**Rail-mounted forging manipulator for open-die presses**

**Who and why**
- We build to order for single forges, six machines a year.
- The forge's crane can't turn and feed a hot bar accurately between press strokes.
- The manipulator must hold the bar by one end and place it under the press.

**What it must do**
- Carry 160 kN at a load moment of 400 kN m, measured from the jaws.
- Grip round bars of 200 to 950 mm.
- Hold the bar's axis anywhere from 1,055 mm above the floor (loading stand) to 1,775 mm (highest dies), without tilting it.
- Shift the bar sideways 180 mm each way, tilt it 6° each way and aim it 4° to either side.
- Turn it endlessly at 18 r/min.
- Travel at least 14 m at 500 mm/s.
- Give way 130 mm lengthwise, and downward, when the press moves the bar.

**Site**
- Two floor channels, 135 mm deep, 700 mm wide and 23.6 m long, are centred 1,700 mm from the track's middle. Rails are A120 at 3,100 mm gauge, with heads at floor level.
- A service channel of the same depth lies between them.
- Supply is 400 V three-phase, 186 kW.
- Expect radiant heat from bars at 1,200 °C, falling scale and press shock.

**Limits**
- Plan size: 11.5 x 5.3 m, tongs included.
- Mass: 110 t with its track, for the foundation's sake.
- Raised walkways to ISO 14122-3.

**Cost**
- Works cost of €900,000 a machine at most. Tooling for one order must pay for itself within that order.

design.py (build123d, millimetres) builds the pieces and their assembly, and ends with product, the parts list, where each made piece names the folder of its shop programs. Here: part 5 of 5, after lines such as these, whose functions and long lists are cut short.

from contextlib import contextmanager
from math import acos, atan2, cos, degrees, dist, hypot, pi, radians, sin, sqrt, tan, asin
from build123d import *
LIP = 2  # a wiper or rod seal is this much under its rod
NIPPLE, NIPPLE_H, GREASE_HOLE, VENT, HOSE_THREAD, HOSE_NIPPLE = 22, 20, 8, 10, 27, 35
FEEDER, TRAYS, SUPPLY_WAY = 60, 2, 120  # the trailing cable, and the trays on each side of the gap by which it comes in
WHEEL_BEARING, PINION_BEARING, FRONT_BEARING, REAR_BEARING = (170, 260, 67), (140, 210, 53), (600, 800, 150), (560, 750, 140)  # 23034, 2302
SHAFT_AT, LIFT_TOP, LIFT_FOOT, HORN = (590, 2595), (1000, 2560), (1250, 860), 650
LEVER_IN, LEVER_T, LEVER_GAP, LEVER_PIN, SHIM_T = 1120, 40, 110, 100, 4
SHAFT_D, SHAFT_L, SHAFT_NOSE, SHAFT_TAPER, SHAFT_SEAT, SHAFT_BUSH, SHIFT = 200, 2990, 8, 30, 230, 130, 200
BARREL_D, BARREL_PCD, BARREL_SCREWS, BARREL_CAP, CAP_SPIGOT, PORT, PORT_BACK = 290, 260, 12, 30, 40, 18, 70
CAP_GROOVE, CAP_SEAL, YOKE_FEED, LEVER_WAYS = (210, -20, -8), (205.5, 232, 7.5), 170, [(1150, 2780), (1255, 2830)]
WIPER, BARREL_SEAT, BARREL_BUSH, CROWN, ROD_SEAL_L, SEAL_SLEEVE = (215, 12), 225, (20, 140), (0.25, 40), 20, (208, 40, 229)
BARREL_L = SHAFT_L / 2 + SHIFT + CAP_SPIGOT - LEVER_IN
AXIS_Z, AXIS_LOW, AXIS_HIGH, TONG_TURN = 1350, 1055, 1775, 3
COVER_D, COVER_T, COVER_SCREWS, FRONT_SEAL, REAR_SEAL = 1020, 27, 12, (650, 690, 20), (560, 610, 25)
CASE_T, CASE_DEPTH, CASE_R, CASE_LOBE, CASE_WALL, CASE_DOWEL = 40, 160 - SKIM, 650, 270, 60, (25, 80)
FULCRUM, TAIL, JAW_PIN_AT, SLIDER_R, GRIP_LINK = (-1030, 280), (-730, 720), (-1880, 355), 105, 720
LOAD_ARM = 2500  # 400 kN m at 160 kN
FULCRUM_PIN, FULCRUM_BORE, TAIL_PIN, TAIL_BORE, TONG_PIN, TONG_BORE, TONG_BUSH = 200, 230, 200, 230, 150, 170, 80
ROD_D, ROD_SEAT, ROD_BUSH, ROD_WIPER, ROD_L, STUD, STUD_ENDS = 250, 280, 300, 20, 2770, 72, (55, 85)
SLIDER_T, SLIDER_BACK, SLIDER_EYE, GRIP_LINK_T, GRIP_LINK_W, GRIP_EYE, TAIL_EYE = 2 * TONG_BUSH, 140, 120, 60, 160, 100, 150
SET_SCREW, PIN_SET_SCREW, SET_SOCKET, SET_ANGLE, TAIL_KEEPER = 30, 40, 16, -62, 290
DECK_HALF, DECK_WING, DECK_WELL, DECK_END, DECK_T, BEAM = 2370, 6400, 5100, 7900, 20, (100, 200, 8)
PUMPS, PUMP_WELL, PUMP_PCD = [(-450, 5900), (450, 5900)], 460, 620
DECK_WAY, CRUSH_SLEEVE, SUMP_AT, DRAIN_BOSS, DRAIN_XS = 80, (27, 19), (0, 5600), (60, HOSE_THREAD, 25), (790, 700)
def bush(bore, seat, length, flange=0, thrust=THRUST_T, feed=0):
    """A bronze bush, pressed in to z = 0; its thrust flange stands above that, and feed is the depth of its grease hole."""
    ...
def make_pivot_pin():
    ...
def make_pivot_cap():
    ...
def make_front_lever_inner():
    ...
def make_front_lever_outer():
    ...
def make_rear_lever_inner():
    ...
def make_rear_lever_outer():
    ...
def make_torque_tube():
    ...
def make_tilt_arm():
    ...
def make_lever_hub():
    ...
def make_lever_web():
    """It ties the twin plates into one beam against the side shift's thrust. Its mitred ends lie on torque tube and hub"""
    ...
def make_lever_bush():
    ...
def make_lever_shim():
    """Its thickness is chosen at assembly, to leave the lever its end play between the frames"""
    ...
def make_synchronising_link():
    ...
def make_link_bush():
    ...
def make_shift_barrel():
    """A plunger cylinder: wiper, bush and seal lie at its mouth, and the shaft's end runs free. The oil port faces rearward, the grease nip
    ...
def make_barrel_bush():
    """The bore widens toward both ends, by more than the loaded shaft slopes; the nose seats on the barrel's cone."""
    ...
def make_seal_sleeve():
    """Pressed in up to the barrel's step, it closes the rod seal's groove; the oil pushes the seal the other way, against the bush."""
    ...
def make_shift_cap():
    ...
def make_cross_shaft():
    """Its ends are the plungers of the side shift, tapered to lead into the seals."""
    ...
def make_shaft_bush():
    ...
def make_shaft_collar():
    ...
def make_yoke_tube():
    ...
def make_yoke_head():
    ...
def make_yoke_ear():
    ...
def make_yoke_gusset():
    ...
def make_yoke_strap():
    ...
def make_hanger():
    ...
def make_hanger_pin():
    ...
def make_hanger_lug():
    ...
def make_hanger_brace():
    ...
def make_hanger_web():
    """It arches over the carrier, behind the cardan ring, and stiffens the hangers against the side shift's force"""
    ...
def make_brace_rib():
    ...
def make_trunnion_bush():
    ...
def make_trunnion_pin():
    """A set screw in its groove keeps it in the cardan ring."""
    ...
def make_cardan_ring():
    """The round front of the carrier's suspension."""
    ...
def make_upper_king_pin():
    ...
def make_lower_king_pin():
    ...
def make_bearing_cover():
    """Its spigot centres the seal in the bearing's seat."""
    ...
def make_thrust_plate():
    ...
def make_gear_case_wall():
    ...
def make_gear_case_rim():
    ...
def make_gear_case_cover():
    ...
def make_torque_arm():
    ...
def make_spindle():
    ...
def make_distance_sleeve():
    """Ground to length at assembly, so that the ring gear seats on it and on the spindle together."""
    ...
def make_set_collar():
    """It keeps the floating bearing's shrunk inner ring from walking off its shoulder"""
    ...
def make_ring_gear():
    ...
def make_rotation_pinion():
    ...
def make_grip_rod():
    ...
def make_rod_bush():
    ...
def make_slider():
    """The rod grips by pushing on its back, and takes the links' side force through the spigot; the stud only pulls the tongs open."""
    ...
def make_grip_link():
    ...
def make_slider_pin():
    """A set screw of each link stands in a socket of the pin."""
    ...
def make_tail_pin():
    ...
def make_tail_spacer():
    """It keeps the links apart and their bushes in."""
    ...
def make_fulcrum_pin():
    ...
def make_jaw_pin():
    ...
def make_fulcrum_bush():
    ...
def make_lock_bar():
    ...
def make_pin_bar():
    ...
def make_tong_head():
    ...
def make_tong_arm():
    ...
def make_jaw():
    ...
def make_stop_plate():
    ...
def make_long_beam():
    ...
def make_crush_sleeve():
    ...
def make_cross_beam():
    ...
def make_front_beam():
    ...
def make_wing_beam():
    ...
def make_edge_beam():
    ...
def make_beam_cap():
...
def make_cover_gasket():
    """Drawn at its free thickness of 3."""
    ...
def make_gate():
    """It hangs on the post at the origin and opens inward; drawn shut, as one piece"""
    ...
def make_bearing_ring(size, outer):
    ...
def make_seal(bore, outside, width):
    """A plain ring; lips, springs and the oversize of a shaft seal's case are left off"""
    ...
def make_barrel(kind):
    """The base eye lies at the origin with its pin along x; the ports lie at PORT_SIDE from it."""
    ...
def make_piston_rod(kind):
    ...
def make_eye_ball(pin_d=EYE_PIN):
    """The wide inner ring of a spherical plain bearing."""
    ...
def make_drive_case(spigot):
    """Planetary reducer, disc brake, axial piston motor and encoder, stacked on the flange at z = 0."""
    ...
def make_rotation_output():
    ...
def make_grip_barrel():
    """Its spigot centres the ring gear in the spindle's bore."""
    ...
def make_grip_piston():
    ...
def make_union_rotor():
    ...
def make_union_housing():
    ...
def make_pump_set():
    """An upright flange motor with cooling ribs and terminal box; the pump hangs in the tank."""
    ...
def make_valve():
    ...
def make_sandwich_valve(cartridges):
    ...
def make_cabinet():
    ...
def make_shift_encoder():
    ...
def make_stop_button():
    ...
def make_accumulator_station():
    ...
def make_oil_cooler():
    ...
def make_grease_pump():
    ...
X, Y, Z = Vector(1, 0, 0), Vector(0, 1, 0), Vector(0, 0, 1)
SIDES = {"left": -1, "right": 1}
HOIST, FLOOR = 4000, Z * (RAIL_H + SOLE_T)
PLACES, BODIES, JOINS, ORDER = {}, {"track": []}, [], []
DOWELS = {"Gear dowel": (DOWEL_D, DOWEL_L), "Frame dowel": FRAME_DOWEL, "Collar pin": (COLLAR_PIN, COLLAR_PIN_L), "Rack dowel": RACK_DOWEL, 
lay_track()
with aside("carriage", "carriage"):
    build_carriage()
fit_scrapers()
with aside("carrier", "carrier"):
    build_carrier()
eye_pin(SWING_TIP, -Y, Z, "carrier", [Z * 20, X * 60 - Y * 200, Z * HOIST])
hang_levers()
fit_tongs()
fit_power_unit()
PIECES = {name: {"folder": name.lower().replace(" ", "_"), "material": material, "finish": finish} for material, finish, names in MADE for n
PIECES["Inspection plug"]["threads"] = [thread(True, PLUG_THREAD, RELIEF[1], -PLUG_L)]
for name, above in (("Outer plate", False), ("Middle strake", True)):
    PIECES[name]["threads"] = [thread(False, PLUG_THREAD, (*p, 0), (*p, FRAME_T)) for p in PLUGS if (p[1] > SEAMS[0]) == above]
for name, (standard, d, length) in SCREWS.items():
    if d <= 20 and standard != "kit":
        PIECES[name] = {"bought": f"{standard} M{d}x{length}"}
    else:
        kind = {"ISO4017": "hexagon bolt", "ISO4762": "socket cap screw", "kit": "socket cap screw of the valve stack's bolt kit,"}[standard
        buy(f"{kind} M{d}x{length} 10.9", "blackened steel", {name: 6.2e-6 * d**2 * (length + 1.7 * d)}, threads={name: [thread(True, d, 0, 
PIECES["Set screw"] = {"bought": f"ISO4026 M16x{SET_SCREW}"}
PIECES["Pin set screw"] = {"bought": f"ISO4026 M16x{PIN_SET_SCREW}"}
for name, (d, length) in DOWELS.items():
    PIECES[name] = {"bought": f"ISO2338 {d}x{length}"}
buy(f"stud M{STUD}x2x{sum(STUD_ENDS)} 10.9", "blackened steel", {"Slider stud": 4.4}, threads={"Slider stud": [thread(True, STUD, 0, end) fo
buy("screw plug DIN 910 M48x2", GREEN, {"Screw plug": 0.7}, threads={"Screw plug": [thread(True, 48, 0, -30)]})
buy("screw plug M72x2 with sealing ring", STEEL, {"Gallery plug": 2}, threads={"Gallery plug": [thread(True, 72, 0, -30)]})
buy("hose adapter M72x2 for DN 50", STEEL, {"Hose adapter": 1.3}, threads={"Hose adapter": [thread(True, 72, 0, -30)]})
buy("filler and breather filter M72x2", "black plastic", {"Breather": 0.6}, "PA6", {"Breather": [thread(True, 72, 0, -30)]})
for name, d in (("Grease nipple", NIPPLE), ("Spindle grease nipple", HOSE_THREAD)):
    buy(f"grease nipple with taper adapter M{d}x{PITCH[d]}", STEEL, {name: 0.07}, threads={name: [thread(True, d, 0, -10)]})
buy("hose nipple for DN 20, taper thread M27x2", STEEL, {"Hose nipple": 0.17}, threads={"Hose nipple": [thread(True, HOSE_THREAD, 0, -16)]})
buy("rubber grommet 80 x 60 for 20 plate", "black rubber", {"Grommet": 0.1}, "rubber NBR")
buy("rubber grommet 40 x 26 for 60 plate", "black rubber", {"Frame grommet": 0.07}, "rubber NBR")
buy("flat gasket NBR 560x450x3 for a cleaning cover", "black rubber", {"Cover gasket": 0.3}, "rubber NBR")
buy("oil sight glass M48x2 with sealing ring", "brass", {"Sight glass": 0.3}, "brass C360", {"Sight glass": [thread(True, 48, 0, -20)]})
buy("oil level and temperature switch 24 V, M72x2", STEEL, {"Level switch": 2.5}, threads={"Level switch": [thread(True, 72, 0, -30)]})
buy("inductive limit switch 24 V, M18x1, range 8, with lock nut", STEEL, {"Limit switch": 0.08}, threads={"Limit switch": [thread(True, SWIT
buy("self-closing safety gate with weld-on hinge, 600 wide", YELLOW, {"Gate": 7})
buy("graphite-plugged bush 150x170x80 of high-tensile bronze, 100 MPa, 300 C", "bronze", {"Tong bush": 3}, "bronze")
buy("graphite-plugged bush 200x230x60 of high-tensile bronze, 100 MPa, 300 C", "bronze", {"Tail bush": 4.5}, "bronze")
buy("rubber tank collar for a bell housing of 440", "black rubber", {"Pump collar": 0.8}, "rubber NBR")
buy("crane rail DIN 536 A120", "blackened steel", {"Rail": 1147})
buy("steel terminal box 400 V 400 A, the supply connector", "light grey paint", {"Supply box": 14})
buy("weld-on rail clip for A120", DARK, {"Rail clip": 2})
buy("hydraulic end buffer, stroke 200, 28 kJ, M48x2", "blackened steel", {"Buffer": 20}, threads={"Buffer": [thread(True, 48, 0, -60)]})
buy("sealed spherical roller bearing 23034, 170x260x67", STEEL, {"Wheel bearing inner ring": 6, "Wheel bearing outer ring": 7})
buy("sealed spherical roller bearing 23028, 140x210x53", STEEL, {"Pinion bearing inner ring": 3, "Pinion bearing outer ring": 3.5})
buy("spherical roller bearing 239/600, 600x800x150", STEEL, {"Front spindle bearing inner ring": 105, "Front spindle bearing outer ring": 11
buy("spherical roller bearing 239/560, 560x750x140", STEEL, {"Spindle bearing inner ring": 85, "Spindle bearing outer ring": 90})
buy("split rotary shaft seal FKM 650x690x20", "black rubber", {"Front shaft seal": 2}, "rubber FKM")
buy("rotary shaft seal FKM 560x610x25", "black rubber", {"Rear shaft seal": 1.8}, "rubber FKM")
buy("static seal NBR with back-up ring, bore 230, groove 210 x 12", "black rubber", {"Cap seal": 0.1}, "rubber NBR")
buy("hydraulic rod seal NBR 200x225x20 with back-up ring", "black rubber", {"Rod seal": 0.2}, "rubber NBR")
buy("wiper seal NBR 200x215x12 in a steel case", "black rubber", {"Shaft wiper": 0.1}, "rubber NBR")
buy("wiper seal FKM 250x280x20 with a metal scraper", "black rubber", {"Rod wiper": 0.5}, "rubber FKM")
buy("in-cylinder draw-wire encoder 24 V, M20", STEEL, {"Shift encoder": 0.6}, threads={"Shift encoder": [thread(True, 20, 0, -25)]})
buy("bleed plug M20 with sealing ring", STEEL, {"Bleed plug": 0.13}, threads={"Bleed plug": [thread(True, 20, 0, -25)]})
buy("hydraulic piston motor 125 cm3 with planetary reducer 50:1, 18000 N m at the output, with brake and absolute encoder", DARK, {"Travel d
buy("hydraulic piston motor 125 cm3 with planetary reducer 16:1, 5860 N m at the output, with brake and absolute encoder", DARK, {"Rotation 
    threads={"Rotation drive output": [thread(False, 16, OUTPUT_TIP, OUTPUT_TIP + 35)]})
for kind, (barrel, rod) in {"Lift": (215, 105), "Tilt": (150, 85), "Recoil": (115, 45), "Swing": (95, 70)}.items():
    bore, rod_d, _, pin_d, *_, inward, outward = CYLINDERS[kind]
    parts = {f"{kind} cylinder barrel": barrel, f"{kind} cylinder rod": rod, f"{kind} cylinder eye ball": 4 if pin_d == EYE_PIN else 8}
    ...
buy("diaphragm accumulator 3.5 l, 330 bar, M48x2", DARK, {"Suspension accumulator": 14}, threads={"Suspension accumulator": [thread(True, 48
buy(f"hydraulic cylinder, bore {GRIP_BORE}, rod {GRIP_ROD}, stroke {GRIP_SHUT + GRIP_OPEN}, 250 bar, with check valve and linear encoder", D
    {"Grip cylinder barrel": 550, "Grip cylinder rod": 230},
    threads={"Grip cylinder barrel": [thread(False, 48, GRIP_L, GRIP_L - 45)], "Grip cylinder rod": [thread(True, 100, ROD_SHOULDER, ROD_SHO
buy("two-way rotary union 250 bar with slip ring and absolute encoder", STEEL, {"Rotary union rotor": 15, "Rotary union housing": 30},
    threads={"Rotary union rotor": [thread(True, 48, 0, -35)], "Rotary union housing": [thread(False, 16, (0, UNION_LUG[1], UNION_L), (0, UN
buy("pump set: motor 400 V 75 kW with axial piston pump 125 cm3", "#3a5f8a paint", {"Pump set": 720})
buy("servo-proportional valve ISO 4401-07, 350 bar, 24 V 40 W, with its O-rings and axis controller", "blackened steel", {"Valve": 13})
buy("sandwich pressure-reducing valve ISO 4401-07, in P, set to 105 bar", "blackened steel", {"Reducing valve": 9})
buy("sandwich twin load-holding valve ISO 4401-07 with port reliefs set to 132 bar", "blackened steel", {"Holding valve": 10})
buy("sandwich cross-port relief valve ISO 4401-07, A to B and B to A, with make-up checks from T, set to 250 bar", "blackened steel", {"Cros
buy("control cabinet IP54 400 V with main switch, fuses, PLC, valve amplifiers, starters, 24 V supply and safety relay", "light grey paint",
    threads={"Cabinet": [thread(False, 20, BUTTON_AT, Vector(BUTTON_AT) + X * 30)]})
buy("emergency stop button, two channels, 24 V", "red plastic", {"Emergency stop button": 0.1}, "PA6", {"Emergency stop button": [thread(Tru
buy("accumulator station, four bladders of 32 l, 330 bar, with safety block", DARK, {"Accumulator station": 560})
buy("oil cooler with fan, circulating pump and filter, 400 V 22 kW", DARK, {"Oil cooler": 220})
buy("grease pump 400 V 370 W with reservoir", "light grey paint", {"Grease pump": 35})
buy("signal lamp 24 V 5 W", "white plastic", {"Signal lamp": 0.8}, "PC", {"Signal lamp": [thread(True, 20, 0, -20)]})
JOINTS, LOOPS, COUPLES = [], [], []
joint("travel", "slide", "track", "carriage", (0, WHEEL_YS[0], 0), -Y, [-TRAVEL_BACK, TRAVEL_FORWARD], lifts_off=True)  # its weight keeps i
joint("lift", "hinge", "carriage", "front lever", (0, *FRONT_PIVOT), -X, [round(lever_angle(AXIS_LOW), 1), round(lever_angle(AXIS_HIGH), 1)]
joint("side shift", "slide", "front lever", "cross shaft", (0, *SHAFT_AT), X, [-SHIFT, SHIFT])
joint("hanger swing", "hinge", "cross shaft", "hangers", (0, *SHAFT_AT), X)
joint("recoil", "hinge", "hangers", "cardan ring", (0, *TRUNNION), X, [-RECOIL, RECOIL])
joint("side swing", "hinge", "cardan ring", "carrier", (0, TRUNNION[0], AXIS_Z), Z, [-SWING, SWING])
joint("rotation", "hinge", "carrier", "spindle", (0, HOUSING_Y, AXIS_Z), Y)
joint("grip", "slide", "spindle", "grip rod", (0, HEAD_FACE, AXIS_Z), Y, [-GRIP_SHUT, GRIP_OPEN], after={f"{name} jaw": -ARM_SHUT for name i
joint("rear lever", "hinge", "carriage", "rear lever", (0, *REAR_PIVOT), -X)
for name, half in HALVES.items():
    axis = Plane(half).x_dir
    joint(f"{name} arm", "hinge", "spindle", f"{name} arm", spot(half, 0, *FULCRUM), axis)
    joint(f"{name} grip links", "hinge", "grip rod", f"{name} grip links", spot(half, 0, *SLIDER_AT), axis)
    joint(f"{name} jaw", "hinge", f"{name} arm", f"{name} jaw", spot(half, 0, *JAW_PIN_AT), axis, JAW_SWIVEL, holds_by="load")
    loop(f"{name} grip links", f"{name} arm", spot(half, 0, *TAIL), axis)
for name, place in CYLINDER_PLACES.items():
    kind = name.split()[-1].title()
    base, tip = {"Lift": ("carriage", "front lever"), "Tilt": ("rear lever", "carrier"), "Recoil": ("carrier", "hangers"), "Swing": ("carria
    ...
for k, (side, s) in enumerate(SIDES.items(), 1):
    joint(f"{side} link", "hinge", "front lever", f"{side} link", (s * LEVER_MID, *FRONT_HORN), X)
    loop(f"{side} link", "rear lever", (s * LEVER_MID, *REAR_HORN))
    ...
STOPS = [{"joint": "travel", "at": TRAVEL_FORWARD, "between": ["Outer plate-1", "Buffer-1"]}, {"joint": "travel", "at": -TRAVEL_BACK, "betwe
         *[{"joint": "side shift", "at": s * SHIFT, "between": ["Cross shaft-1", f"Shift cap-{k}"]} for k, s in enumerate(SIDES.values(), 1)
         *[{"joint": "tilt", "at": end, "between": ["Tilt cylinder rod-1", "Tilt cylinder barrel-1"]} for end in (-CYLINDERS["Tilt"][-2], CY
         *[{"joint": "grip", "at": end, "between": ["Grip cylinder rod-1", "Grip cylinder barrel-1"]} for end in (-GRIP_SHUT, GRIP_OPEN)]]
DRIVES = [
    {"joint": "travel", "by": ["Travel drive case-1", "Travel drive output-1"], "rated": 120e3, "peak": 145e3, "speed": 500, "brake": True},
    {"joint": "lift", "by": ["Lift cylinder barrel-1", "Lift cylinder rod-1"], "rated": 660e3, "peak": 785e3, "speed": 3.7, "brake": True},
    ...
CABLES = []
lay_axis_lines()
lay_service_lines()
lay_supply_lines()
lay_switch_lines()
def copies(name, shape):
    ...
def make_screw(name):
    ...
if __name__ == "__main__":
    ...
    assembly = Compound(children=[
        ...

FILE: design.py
        *copies("Cardan ring", make_cardan_ring()),  # Cardan ring
        *copies("Upper king pin", make_upper_king_pin()),  # Upper king pin
        *copies("Grease nipple", make_grease_nipple()),  # Grease nipple
        *copies("Lower king pin", make_lower_king_pin()),  # Lower king pin
        *copies("Spindle", make_spindle()),  # Spindle
        *copies("Rod bush", make_rod_bush()),  # Rod bush
        *copies("Rod wiper", make_seal(ROD_D - LIP, ROD_SEAT, ROD_WIPER)),  # Rod wiper
        *copies("Spindle grease nipple", make_grease_nipple(HOSE_THREAD)),  # Spindle grease nipple
        *copies("Distance sleeve", make_distance_sleeve()),  # Distance sleeve
        *copies("Bearing cover", make_bearing_cover()),  # Bearing cover
        *copies("Front shaft seal", make_seal(*FRONT_SEAL)),  # Front shaft seal
        *copies("Front spindle bearing inner ring", make_bearing_ring(FRONT_BEARING, outer=False)),  # Front spindle bearing inner ring
        *copies("Front spindle bearing outer ring", make_bearing_ring(FRONT_BEARING, outer=True)),  # Front spindle bearing outer ring
        *copies("Set collar", make_set_collar()),  # Set collar
        *copies("Thrust plate", make_thrust_plate()),  # Thrust plate
        *copies("Spindle bearing inner ring", make_bearing_ring(REAR_BEARING, outer=False)),  # Spindle bearing inner ring
        *copies("Spindle bearing outer ring", make_bearing_ring(REAR_BEARING, outer=True)),  # Spindle bearing outer ring
        *copies("Gear case wall", make_gear_case_wall()),  # Gear case wall
        *copies("Gear case rim", make_gear_case_rim()),  # Gear case rim
        *copies("Gear dowel", make_dowel(*DOWELS["Gear dowel"])),  # Gear dowel
        *copies("Ring gear", make_ring_gear()),  # Ring gear
        *copies("Grip rod", make_grip_rod()),  # Grip rod
        *copies("Slider stud", make_stud()),  # Slider stud
        *copies("Slider", make_slider()),  # Slider
        *copies("Tong bush", bush(TONG_PIN, TONG_BORE, TONG_BUSH)),  # Tong bush
        *copies("Grip cylinder barrel", make_grip_barrel()),  # Grip cylinder barrel
        *copies("Grip cylinder rod", make_grip_piston()),  # Grip cylinder rod
        *copies("Gear bolt", make_screw("Gear bolt")),  # Gear bolt
        *copies("Rotary union rotor", make_union_rotor()),  # Rotary union rotor
        *copies("Rotary union housing", make_union_housing()),  # Rotary union housing
        *copies("Gear case cover", make_gear_case_cover()),  # Gear case cover
        *copies("Case dowel", make_dowel(*DOWELS["Case dowel"])),  # Case dowel
        *copies("Rear shaft seal", make_seal(*REAR_SEAL)),  # Rear shaft seal
        *copies("Rotation drive case", make_drive_case(CASE_T - 5)),  # Rotation drive case
        *copies("Rotation drive output", make_rotation_output()),  # Rotation drive output
        *copies("Cover screw", make_screw("Cover screw")),  # Cover screw
        *copies("Rotation pinion", make_rotation_pinion()),  # Rotation pinion
        *copies("Torque arm", make_torque_arm()),  # Torque arm
        *copies("Hanger brace", make_hanger_brace()),  # Hanger brace
        *copies("Hanger web", make_hanger_web()),  # Hanger web
        *copies("Brace rib", make_brace_rib()),  # Brace rib
        *copies("Hanger lug", make_hanger_lug()),  # Hanger lug
        *copies("Hanger", make_hanger()),  # Hanger
        *copies("Trunnion bush", make_trunnion_bush()),  # Trunnion bush
        *copies("Trunnion pin", make_trunnion_pin()),  # Trunnion pin
        *copies("Set screw", make_socket_screw(16, SET_SCREW, head=False)),  # Set screw
        *copies("Recoil cylinder barrel", make_barrel("Recoil")),  # Recoil cylinder barrel
        *copies("Recoil cylinder rod", make_piston_rod("Recoil")),  # Recoil cylinder rod
        *copies("Recoil cylinder eye ball", make_eye_ball()),  # Recoil cylinder eye ball
        *copies("Tilt cylinder barrel", make_barrel("Tilt")),  # Tilt cylinder barrel
        *copies("Tilt cylinder rod", make_piston_rod("Tilt")),  # Tilt cylinder rod
        *copies("Tilt cylinder eye ball", make_eye_ball()),  # Tilt cylinder eye ball
        *copies("Torque tube", make_torque_tube()),  # Torque tube
        *copies("Front lever inner", make_front_lever_inner()),  # Front lever inner
        *copies("Front lever outer", make_front_lever_outer()),  # Front lever outer
        *copies("Lever hub", make_lever_hub()),  # Lever hub
        *copies("Lever web", make_lever_web()),  # Lever web
        *copies("Shift barrel", make_shift_barrel()),  # Shift barrel
        *copies("Lever bush", make_lever_bush()),  # Lever bush
        *copies("Lever shim", make_lever_shim()),  # Lever shim
        *copies("Shaft bush", make_shaft_bush()),  # Shaft bush
        *copies("Barrel bush", make_barrel_bush()),  # Barrel bush
        *copies("Shaft wiper", make_seal(SHAFT_D - LIP, *WIPER)),  # Shaft wiper
        *copies("Hose nipple", make_hose_nipple()),  # Hose nipple
        *copies("Yoke strap", make_yoke_strap()),  # Yoke strap
        *copies("Yoke tube", make_yoke_tube()),  # Yoke tube
        *copies("Yoke head", make_yoke_head()),  # Yoke head
        *copies("Yoke ear", make_yoke_ear()),  # Yoke ear
        *copies("Yoke gusset", make_yoke_gusset()),  # Yoke gusset
        *copies("Shaft collar", make_shaft_collar()),  # Shaft collar
        *copies("Cross shaft", make_cross_shaft()),  # Cross shaft
        *copies("Collar pin", make_dowel(*DOWELS["Collar pin"])),  # Collar pin
        *copies("Rod seal", make_seal(SHAFT_D - LIP, BARREL_SEAT + LIP, ROD_SEAL_L)),  # Rod seal
        *copies("Seal sleeve", make_seal_sleeve()),  # Seal sleeve
        *copies("Cap seal", make_seal(*CAP_SEAL)),  # Cap seal
        *copies("Shift cap", make_shift_cap()),  # Shift cap
        *copies("Shift cap screw", make_screw("Shift cap screw")),  # Shift cap screw
        *copies("Bleed plug", make_bolt(20, 25)),  # Bleed plug
        *copies("Synchronising link", make_synchronising_link()),  # Synchronising link
        *copies("Link bush", make_link_bush()),  # Link bush
        *copies("Shift encoder", make_shift_encoder()),  # Shift encoder
        *copies("Tilt arm", make_tilt_arm()),  # Tilt arm
        *copies("Rear lever inner", make_rear_lever_inner()),  # Rear lever inner

        *copies("Rear lever outer", make_rear_lever_outer()),  # Rear lever outer
        *copies("Pivot pin", make_pivot_pin()),  # Pivot pin
        *copies("Pivot cap", make_pivot_cap()),  # Pivot cap
        *copies("Hanger pin", make_hanger_pin()),  # Hanger pin
        *copies("Tong head", make_tong_head()),  # Tong head
        *copies("Head bolt", make_screw("Head bolt")),  # Head bolt
        *copies("Stop plate", make_stop_plate()),  # Stop plate
        *copies("Grip link", make_grip_link()),  # Grip link
        *copies("Tail bush", bush(TAIL_PIN, TAIL_BORE, GRIP_LINK_T)),  # Tail bush
        *copies("Pin set screw", make_socket_screw(16, PIN_SET_SCREW, head=False)),  # Pin set screw
        *copies("Slider pin", make_slider_pin()),  # Slider pin
        *copies("Tong arm", make_tong_arm()),  # Tong arm
        *copies("Fulcrum bush", make_fulcrum_bush()),  # Fulcrum bush
        *copies("Jaw", make_jaw()),  # Jaw
        *copies("Jaw pin", make_jaw_pin()),  # Jaw pin
        *copies("Pin bar", make_pin_bar()),  # Pin bar
        *copies("Lock bar", make_lock_bar()),  # Lock bar
        *copies("Fulcrum pin", make_fulcrum_pin()),  # Fulcrum pin
        *copies("Tail spacer", make_tail_spacer()),  # Tail spacer
        *copies("Tail pin", make_tail_pin()),  # Tail pin
        *copies("Tank floor", make_tank_floor()),  # Tank floor
        *copies("Tank wall", make_tank_wall()),  # Tank wall
        *copies("Tank lid", make_tank_lid()),  # Tank lid
        *copies("Tank boss", make_tank_boss()),  # Tank boss
        *copies("Hose adapter", make_hose_adapter()),  # Hose adapter
        *copies("Breather", make_breather()),  # Breather
        *copies("Gallery plug", make_bolt(72, 30)),  # Gallery plug
        *copies("Drain boss", make_drain_boss()),  # Drain boss
        *copies("Tank baffle", make_tank_baffle()),  # Tank baffle
        *copies("Return pipe", make_return_pipe()),  # Return pipe
        *copies("Drain pipe", make_drain_pipe()),  # Drain pipe
        *copies("Level switch", make_level_switch()),  # Level switch
        *copies("Manhole ring", make_manhole_ring()),  # Manhole ring
        *copies("Cover gasket", make_cover_gasket()),  # Cover gasket
        *copies("Cleaning cover", make_cleaning_cover()),  # Cleaning cover
        *copies("Sight boss", make_sight_boss()),  # Sight boss
        *copies("Sight glass", make_sight_glass()),  # Sight glass
        *copies("Pump collar", make_seal(PUMP_WELL - 30, PUMP_WELL + 60, 10)),  # Pump collar
        *copies("Cross beam", make_cross_beam()),  # Cross beam
        *copies("Long beam", make_long_beam()),  # Long beam
        *copies("Crush sleeve", make_crush_sleeve()),  # Crush sleeve
        *copies("Front beam", make_front_beam()),  # Front beam
        *copies("Wing beam", make_wing_beam()),  # Wing beam
        *copies("Edge beam", make_edge_beam()),  # Edge beam
        *copies("Beam cap", make_beam_cap()),  # Beam cap
        *copies("Deck plate", make_deck_plate()),  # Deck plate
        *copies("Back knee rail", make_back_knee_rail()),  # Back knee rail
        *copies("Railing post", make_railing_post()),  # Railing post
        *copies("Back hoop", make_back_hoop()),  # Back hoop
        *copies("End knee rail", make_end_knee_rail()),  # End knee rail
        *copies("End hoop", make_end_hoop()),  # End hoop
        *copies("Side knee rail", make_side_knee_rail()),  # Side knee rail
        *copies("Side hoop", make_side_hoop()),  # Side hoop
        *copies("Wing knee rail", make_wing_knee_rail()),  # Wing knee rail
        *copies("Wing hoop", make_wing_hoop()),  # Wing hoop
        *copies("Well knee rail", make_well_knee_rail()),  # Well knee rail
        *copies("Well hoop", make_well_hoop()),  # Well hoop
        *copies("Well toe plate", make_well_toe_plate()),  # Well toe plate
        *copies("Flank knee rail", make_flank_knee_rail()),  # Flank knee rail
        *copies("Flank hoop", make_flank_hoop()),  # Flank hoop
        *copies("Flank toe plate", make_flank_toe_plate()),  # Flank toe plate
        *copies("Side toe plate", make_side_toe_plate()),  # Side toe plate
        *copies("Left toe plate", make_left_toe_plate()),  # Left toe plate
        *copies("Back toe plate", make_back_toe_plate()),  # Back toe plate
        *copies("Front toe plate", make_front_toe_plate()),  # Front toe plate
        *copies("Wing toe plate", make_wing_toe_plate()),  # Wing toe plate
        *copies("Gate", make_gate()),  # Gate
        *copies("Ladder stile", make_ladder_stile()),  # Ladder stile
        *copies("Ladder rung", make_ladder_rung()),  # Ladder rung
        *copies("Tow arm", make_tow_arm()),  # Tow arm
        *copies("Manifold", make_manifold()),  # Manifold
        *copies("Long screw", make_screw("Long screw")),  # Long screw
        *copies("Valve", make_valve()),  # Valve
        *copies("Reducing valve", make_sandwich_valve(1)),  # Reducing valve
        *copies("Holding valve", make_sandwich_valve(2)),  # Holding valve
        *copies("Cross-port relief valve", make_sandwich_valve(2)),  # Cross-port relief valve
        *copies("Valve screw", make_screw("Valve screw")),  # Valve screw
        *copies("Small valve screw", make_screw("Small valve screw")),  # Small valve screw
        *copies("Stack screw", make_screw("Stack screw")),  # Stack screw
        *copies("Small stack screw", make_screw("Small stack screw")),  # Small stack screw
        *copies("Sandwich screw", make_screw("Sandwich screw")),  # Sandwich screw
        *copies("Small sandwich screw", make_screw("Small sandwich screw")),  # Small sandwich screw
        *copies("Grommet", make_grommet(DECK_WAY, DECK_T, FEEDER)),  # Grommet
        *copies("Pump set", make_pump_set()),  # Pump set
        *copies("Cabinet", make_cabinet()),  # Cabinet
        *copies("Accumulator station", make_accumulator_station()),  # Accumulator station
        *copies("Oil cooler", make_oil_cooler()),  # Oil cooler
        *copies("Grease pump", make_grease_pump()),  # Grease pump
        *copies("Emergency stop button", make_stop_button()),  # Emergency stop button
    ])

    product = {
        "name": "Rail-mounted hydraulic forging manipulator, 160 kN",
        "yearly": 6,
        "pieces": PIECES,
        "bodies": BODIES,
        "joins": JOINS,
        "joints": JOINTS,
        "loops": LOOPS,
        "couples": COUPLES,
        "stops": STOPS,
        "drives": DRIVES,
        # The tool point lies between the jaws; the rated forging's centre lies LOAD_ARM ahead of it, as under "loads"
        "tools": [{"on": "Tong head-1", "at": Vector(0, JAW_PIN_AT[0], AXIS_Z) + FLOOR, "payload_kg": 16300}],
        "cables": CABLES,
        "order": ORDER,
        # Dowel and pin holes are reamed through both pieces, once these are aligned
        "tolerances": {"together": [["Cross flange", "Inner plate"], ["Front flange", "Inner plate"], ["Rack", "Rack seat"], ["Gear case cover", "Gear case rim"],
                                    ["Ring gear", "Spindle"], ["Shaft collar", "Cross shaft"]]},
        "stands": False,
        "mounted": [copy for copy in BODIES["track"] if copy.startswith(("Sole plate", "Cable tray", "Supply guard"))],
        "show": [
            {"move": {"grip": 300, "lift": -10}, "seconds": 1},
            {"move": {"travel": 1500}, "seconds": 1},
            {"move": {"grip": 0}, "seconds": 0.7},
            {"move": {"lift": 14, "tilt": 150}, "seconds": 1},
            {"move": {"lift": 4, "tilt": 0, "side shift": 150, "side swing": 3}, "seconds": 1},
            {"move": {"side shift": 0, "side swing": 0, "travel": 2200, "rotation": 90, "recoil": -4}, "seconds": 1},
            {"move": {"travel": 0, "rotation": 360, "recoil": 0, "lift": 0}, "seconds": 1.5},
        ],
        "spec": {"grams": 96e6, "volts": 400, "watts": 186e3,
                 "flows": [{"of": "hydraulic oil", "bar": 132, "bore": PORT,
                            "in": Vector(s * (LEVER_IN + BARREL_L - PORT_BACK), SHAFT_AT[0] + BARREL_D / 2 + HOSE_NIPPLE - 3, SHAFT_AT[1]) + FLOOR,
                            "out": Vector(s * (SHAFT_L / 2 + PORT), *SHAFT_AT) + FLOOR} for s in SIDES.values()],
                 "loads": [{"on": "Tong head-1", "newtons": 160e3, "way": -Z, "at": Vector(0, JAW_PIN_AT[0] - LOAD_ARM, AXIS_Z) + FLOOR}, {"in": "Shift barrel-1", "bar": 250}]},
    }
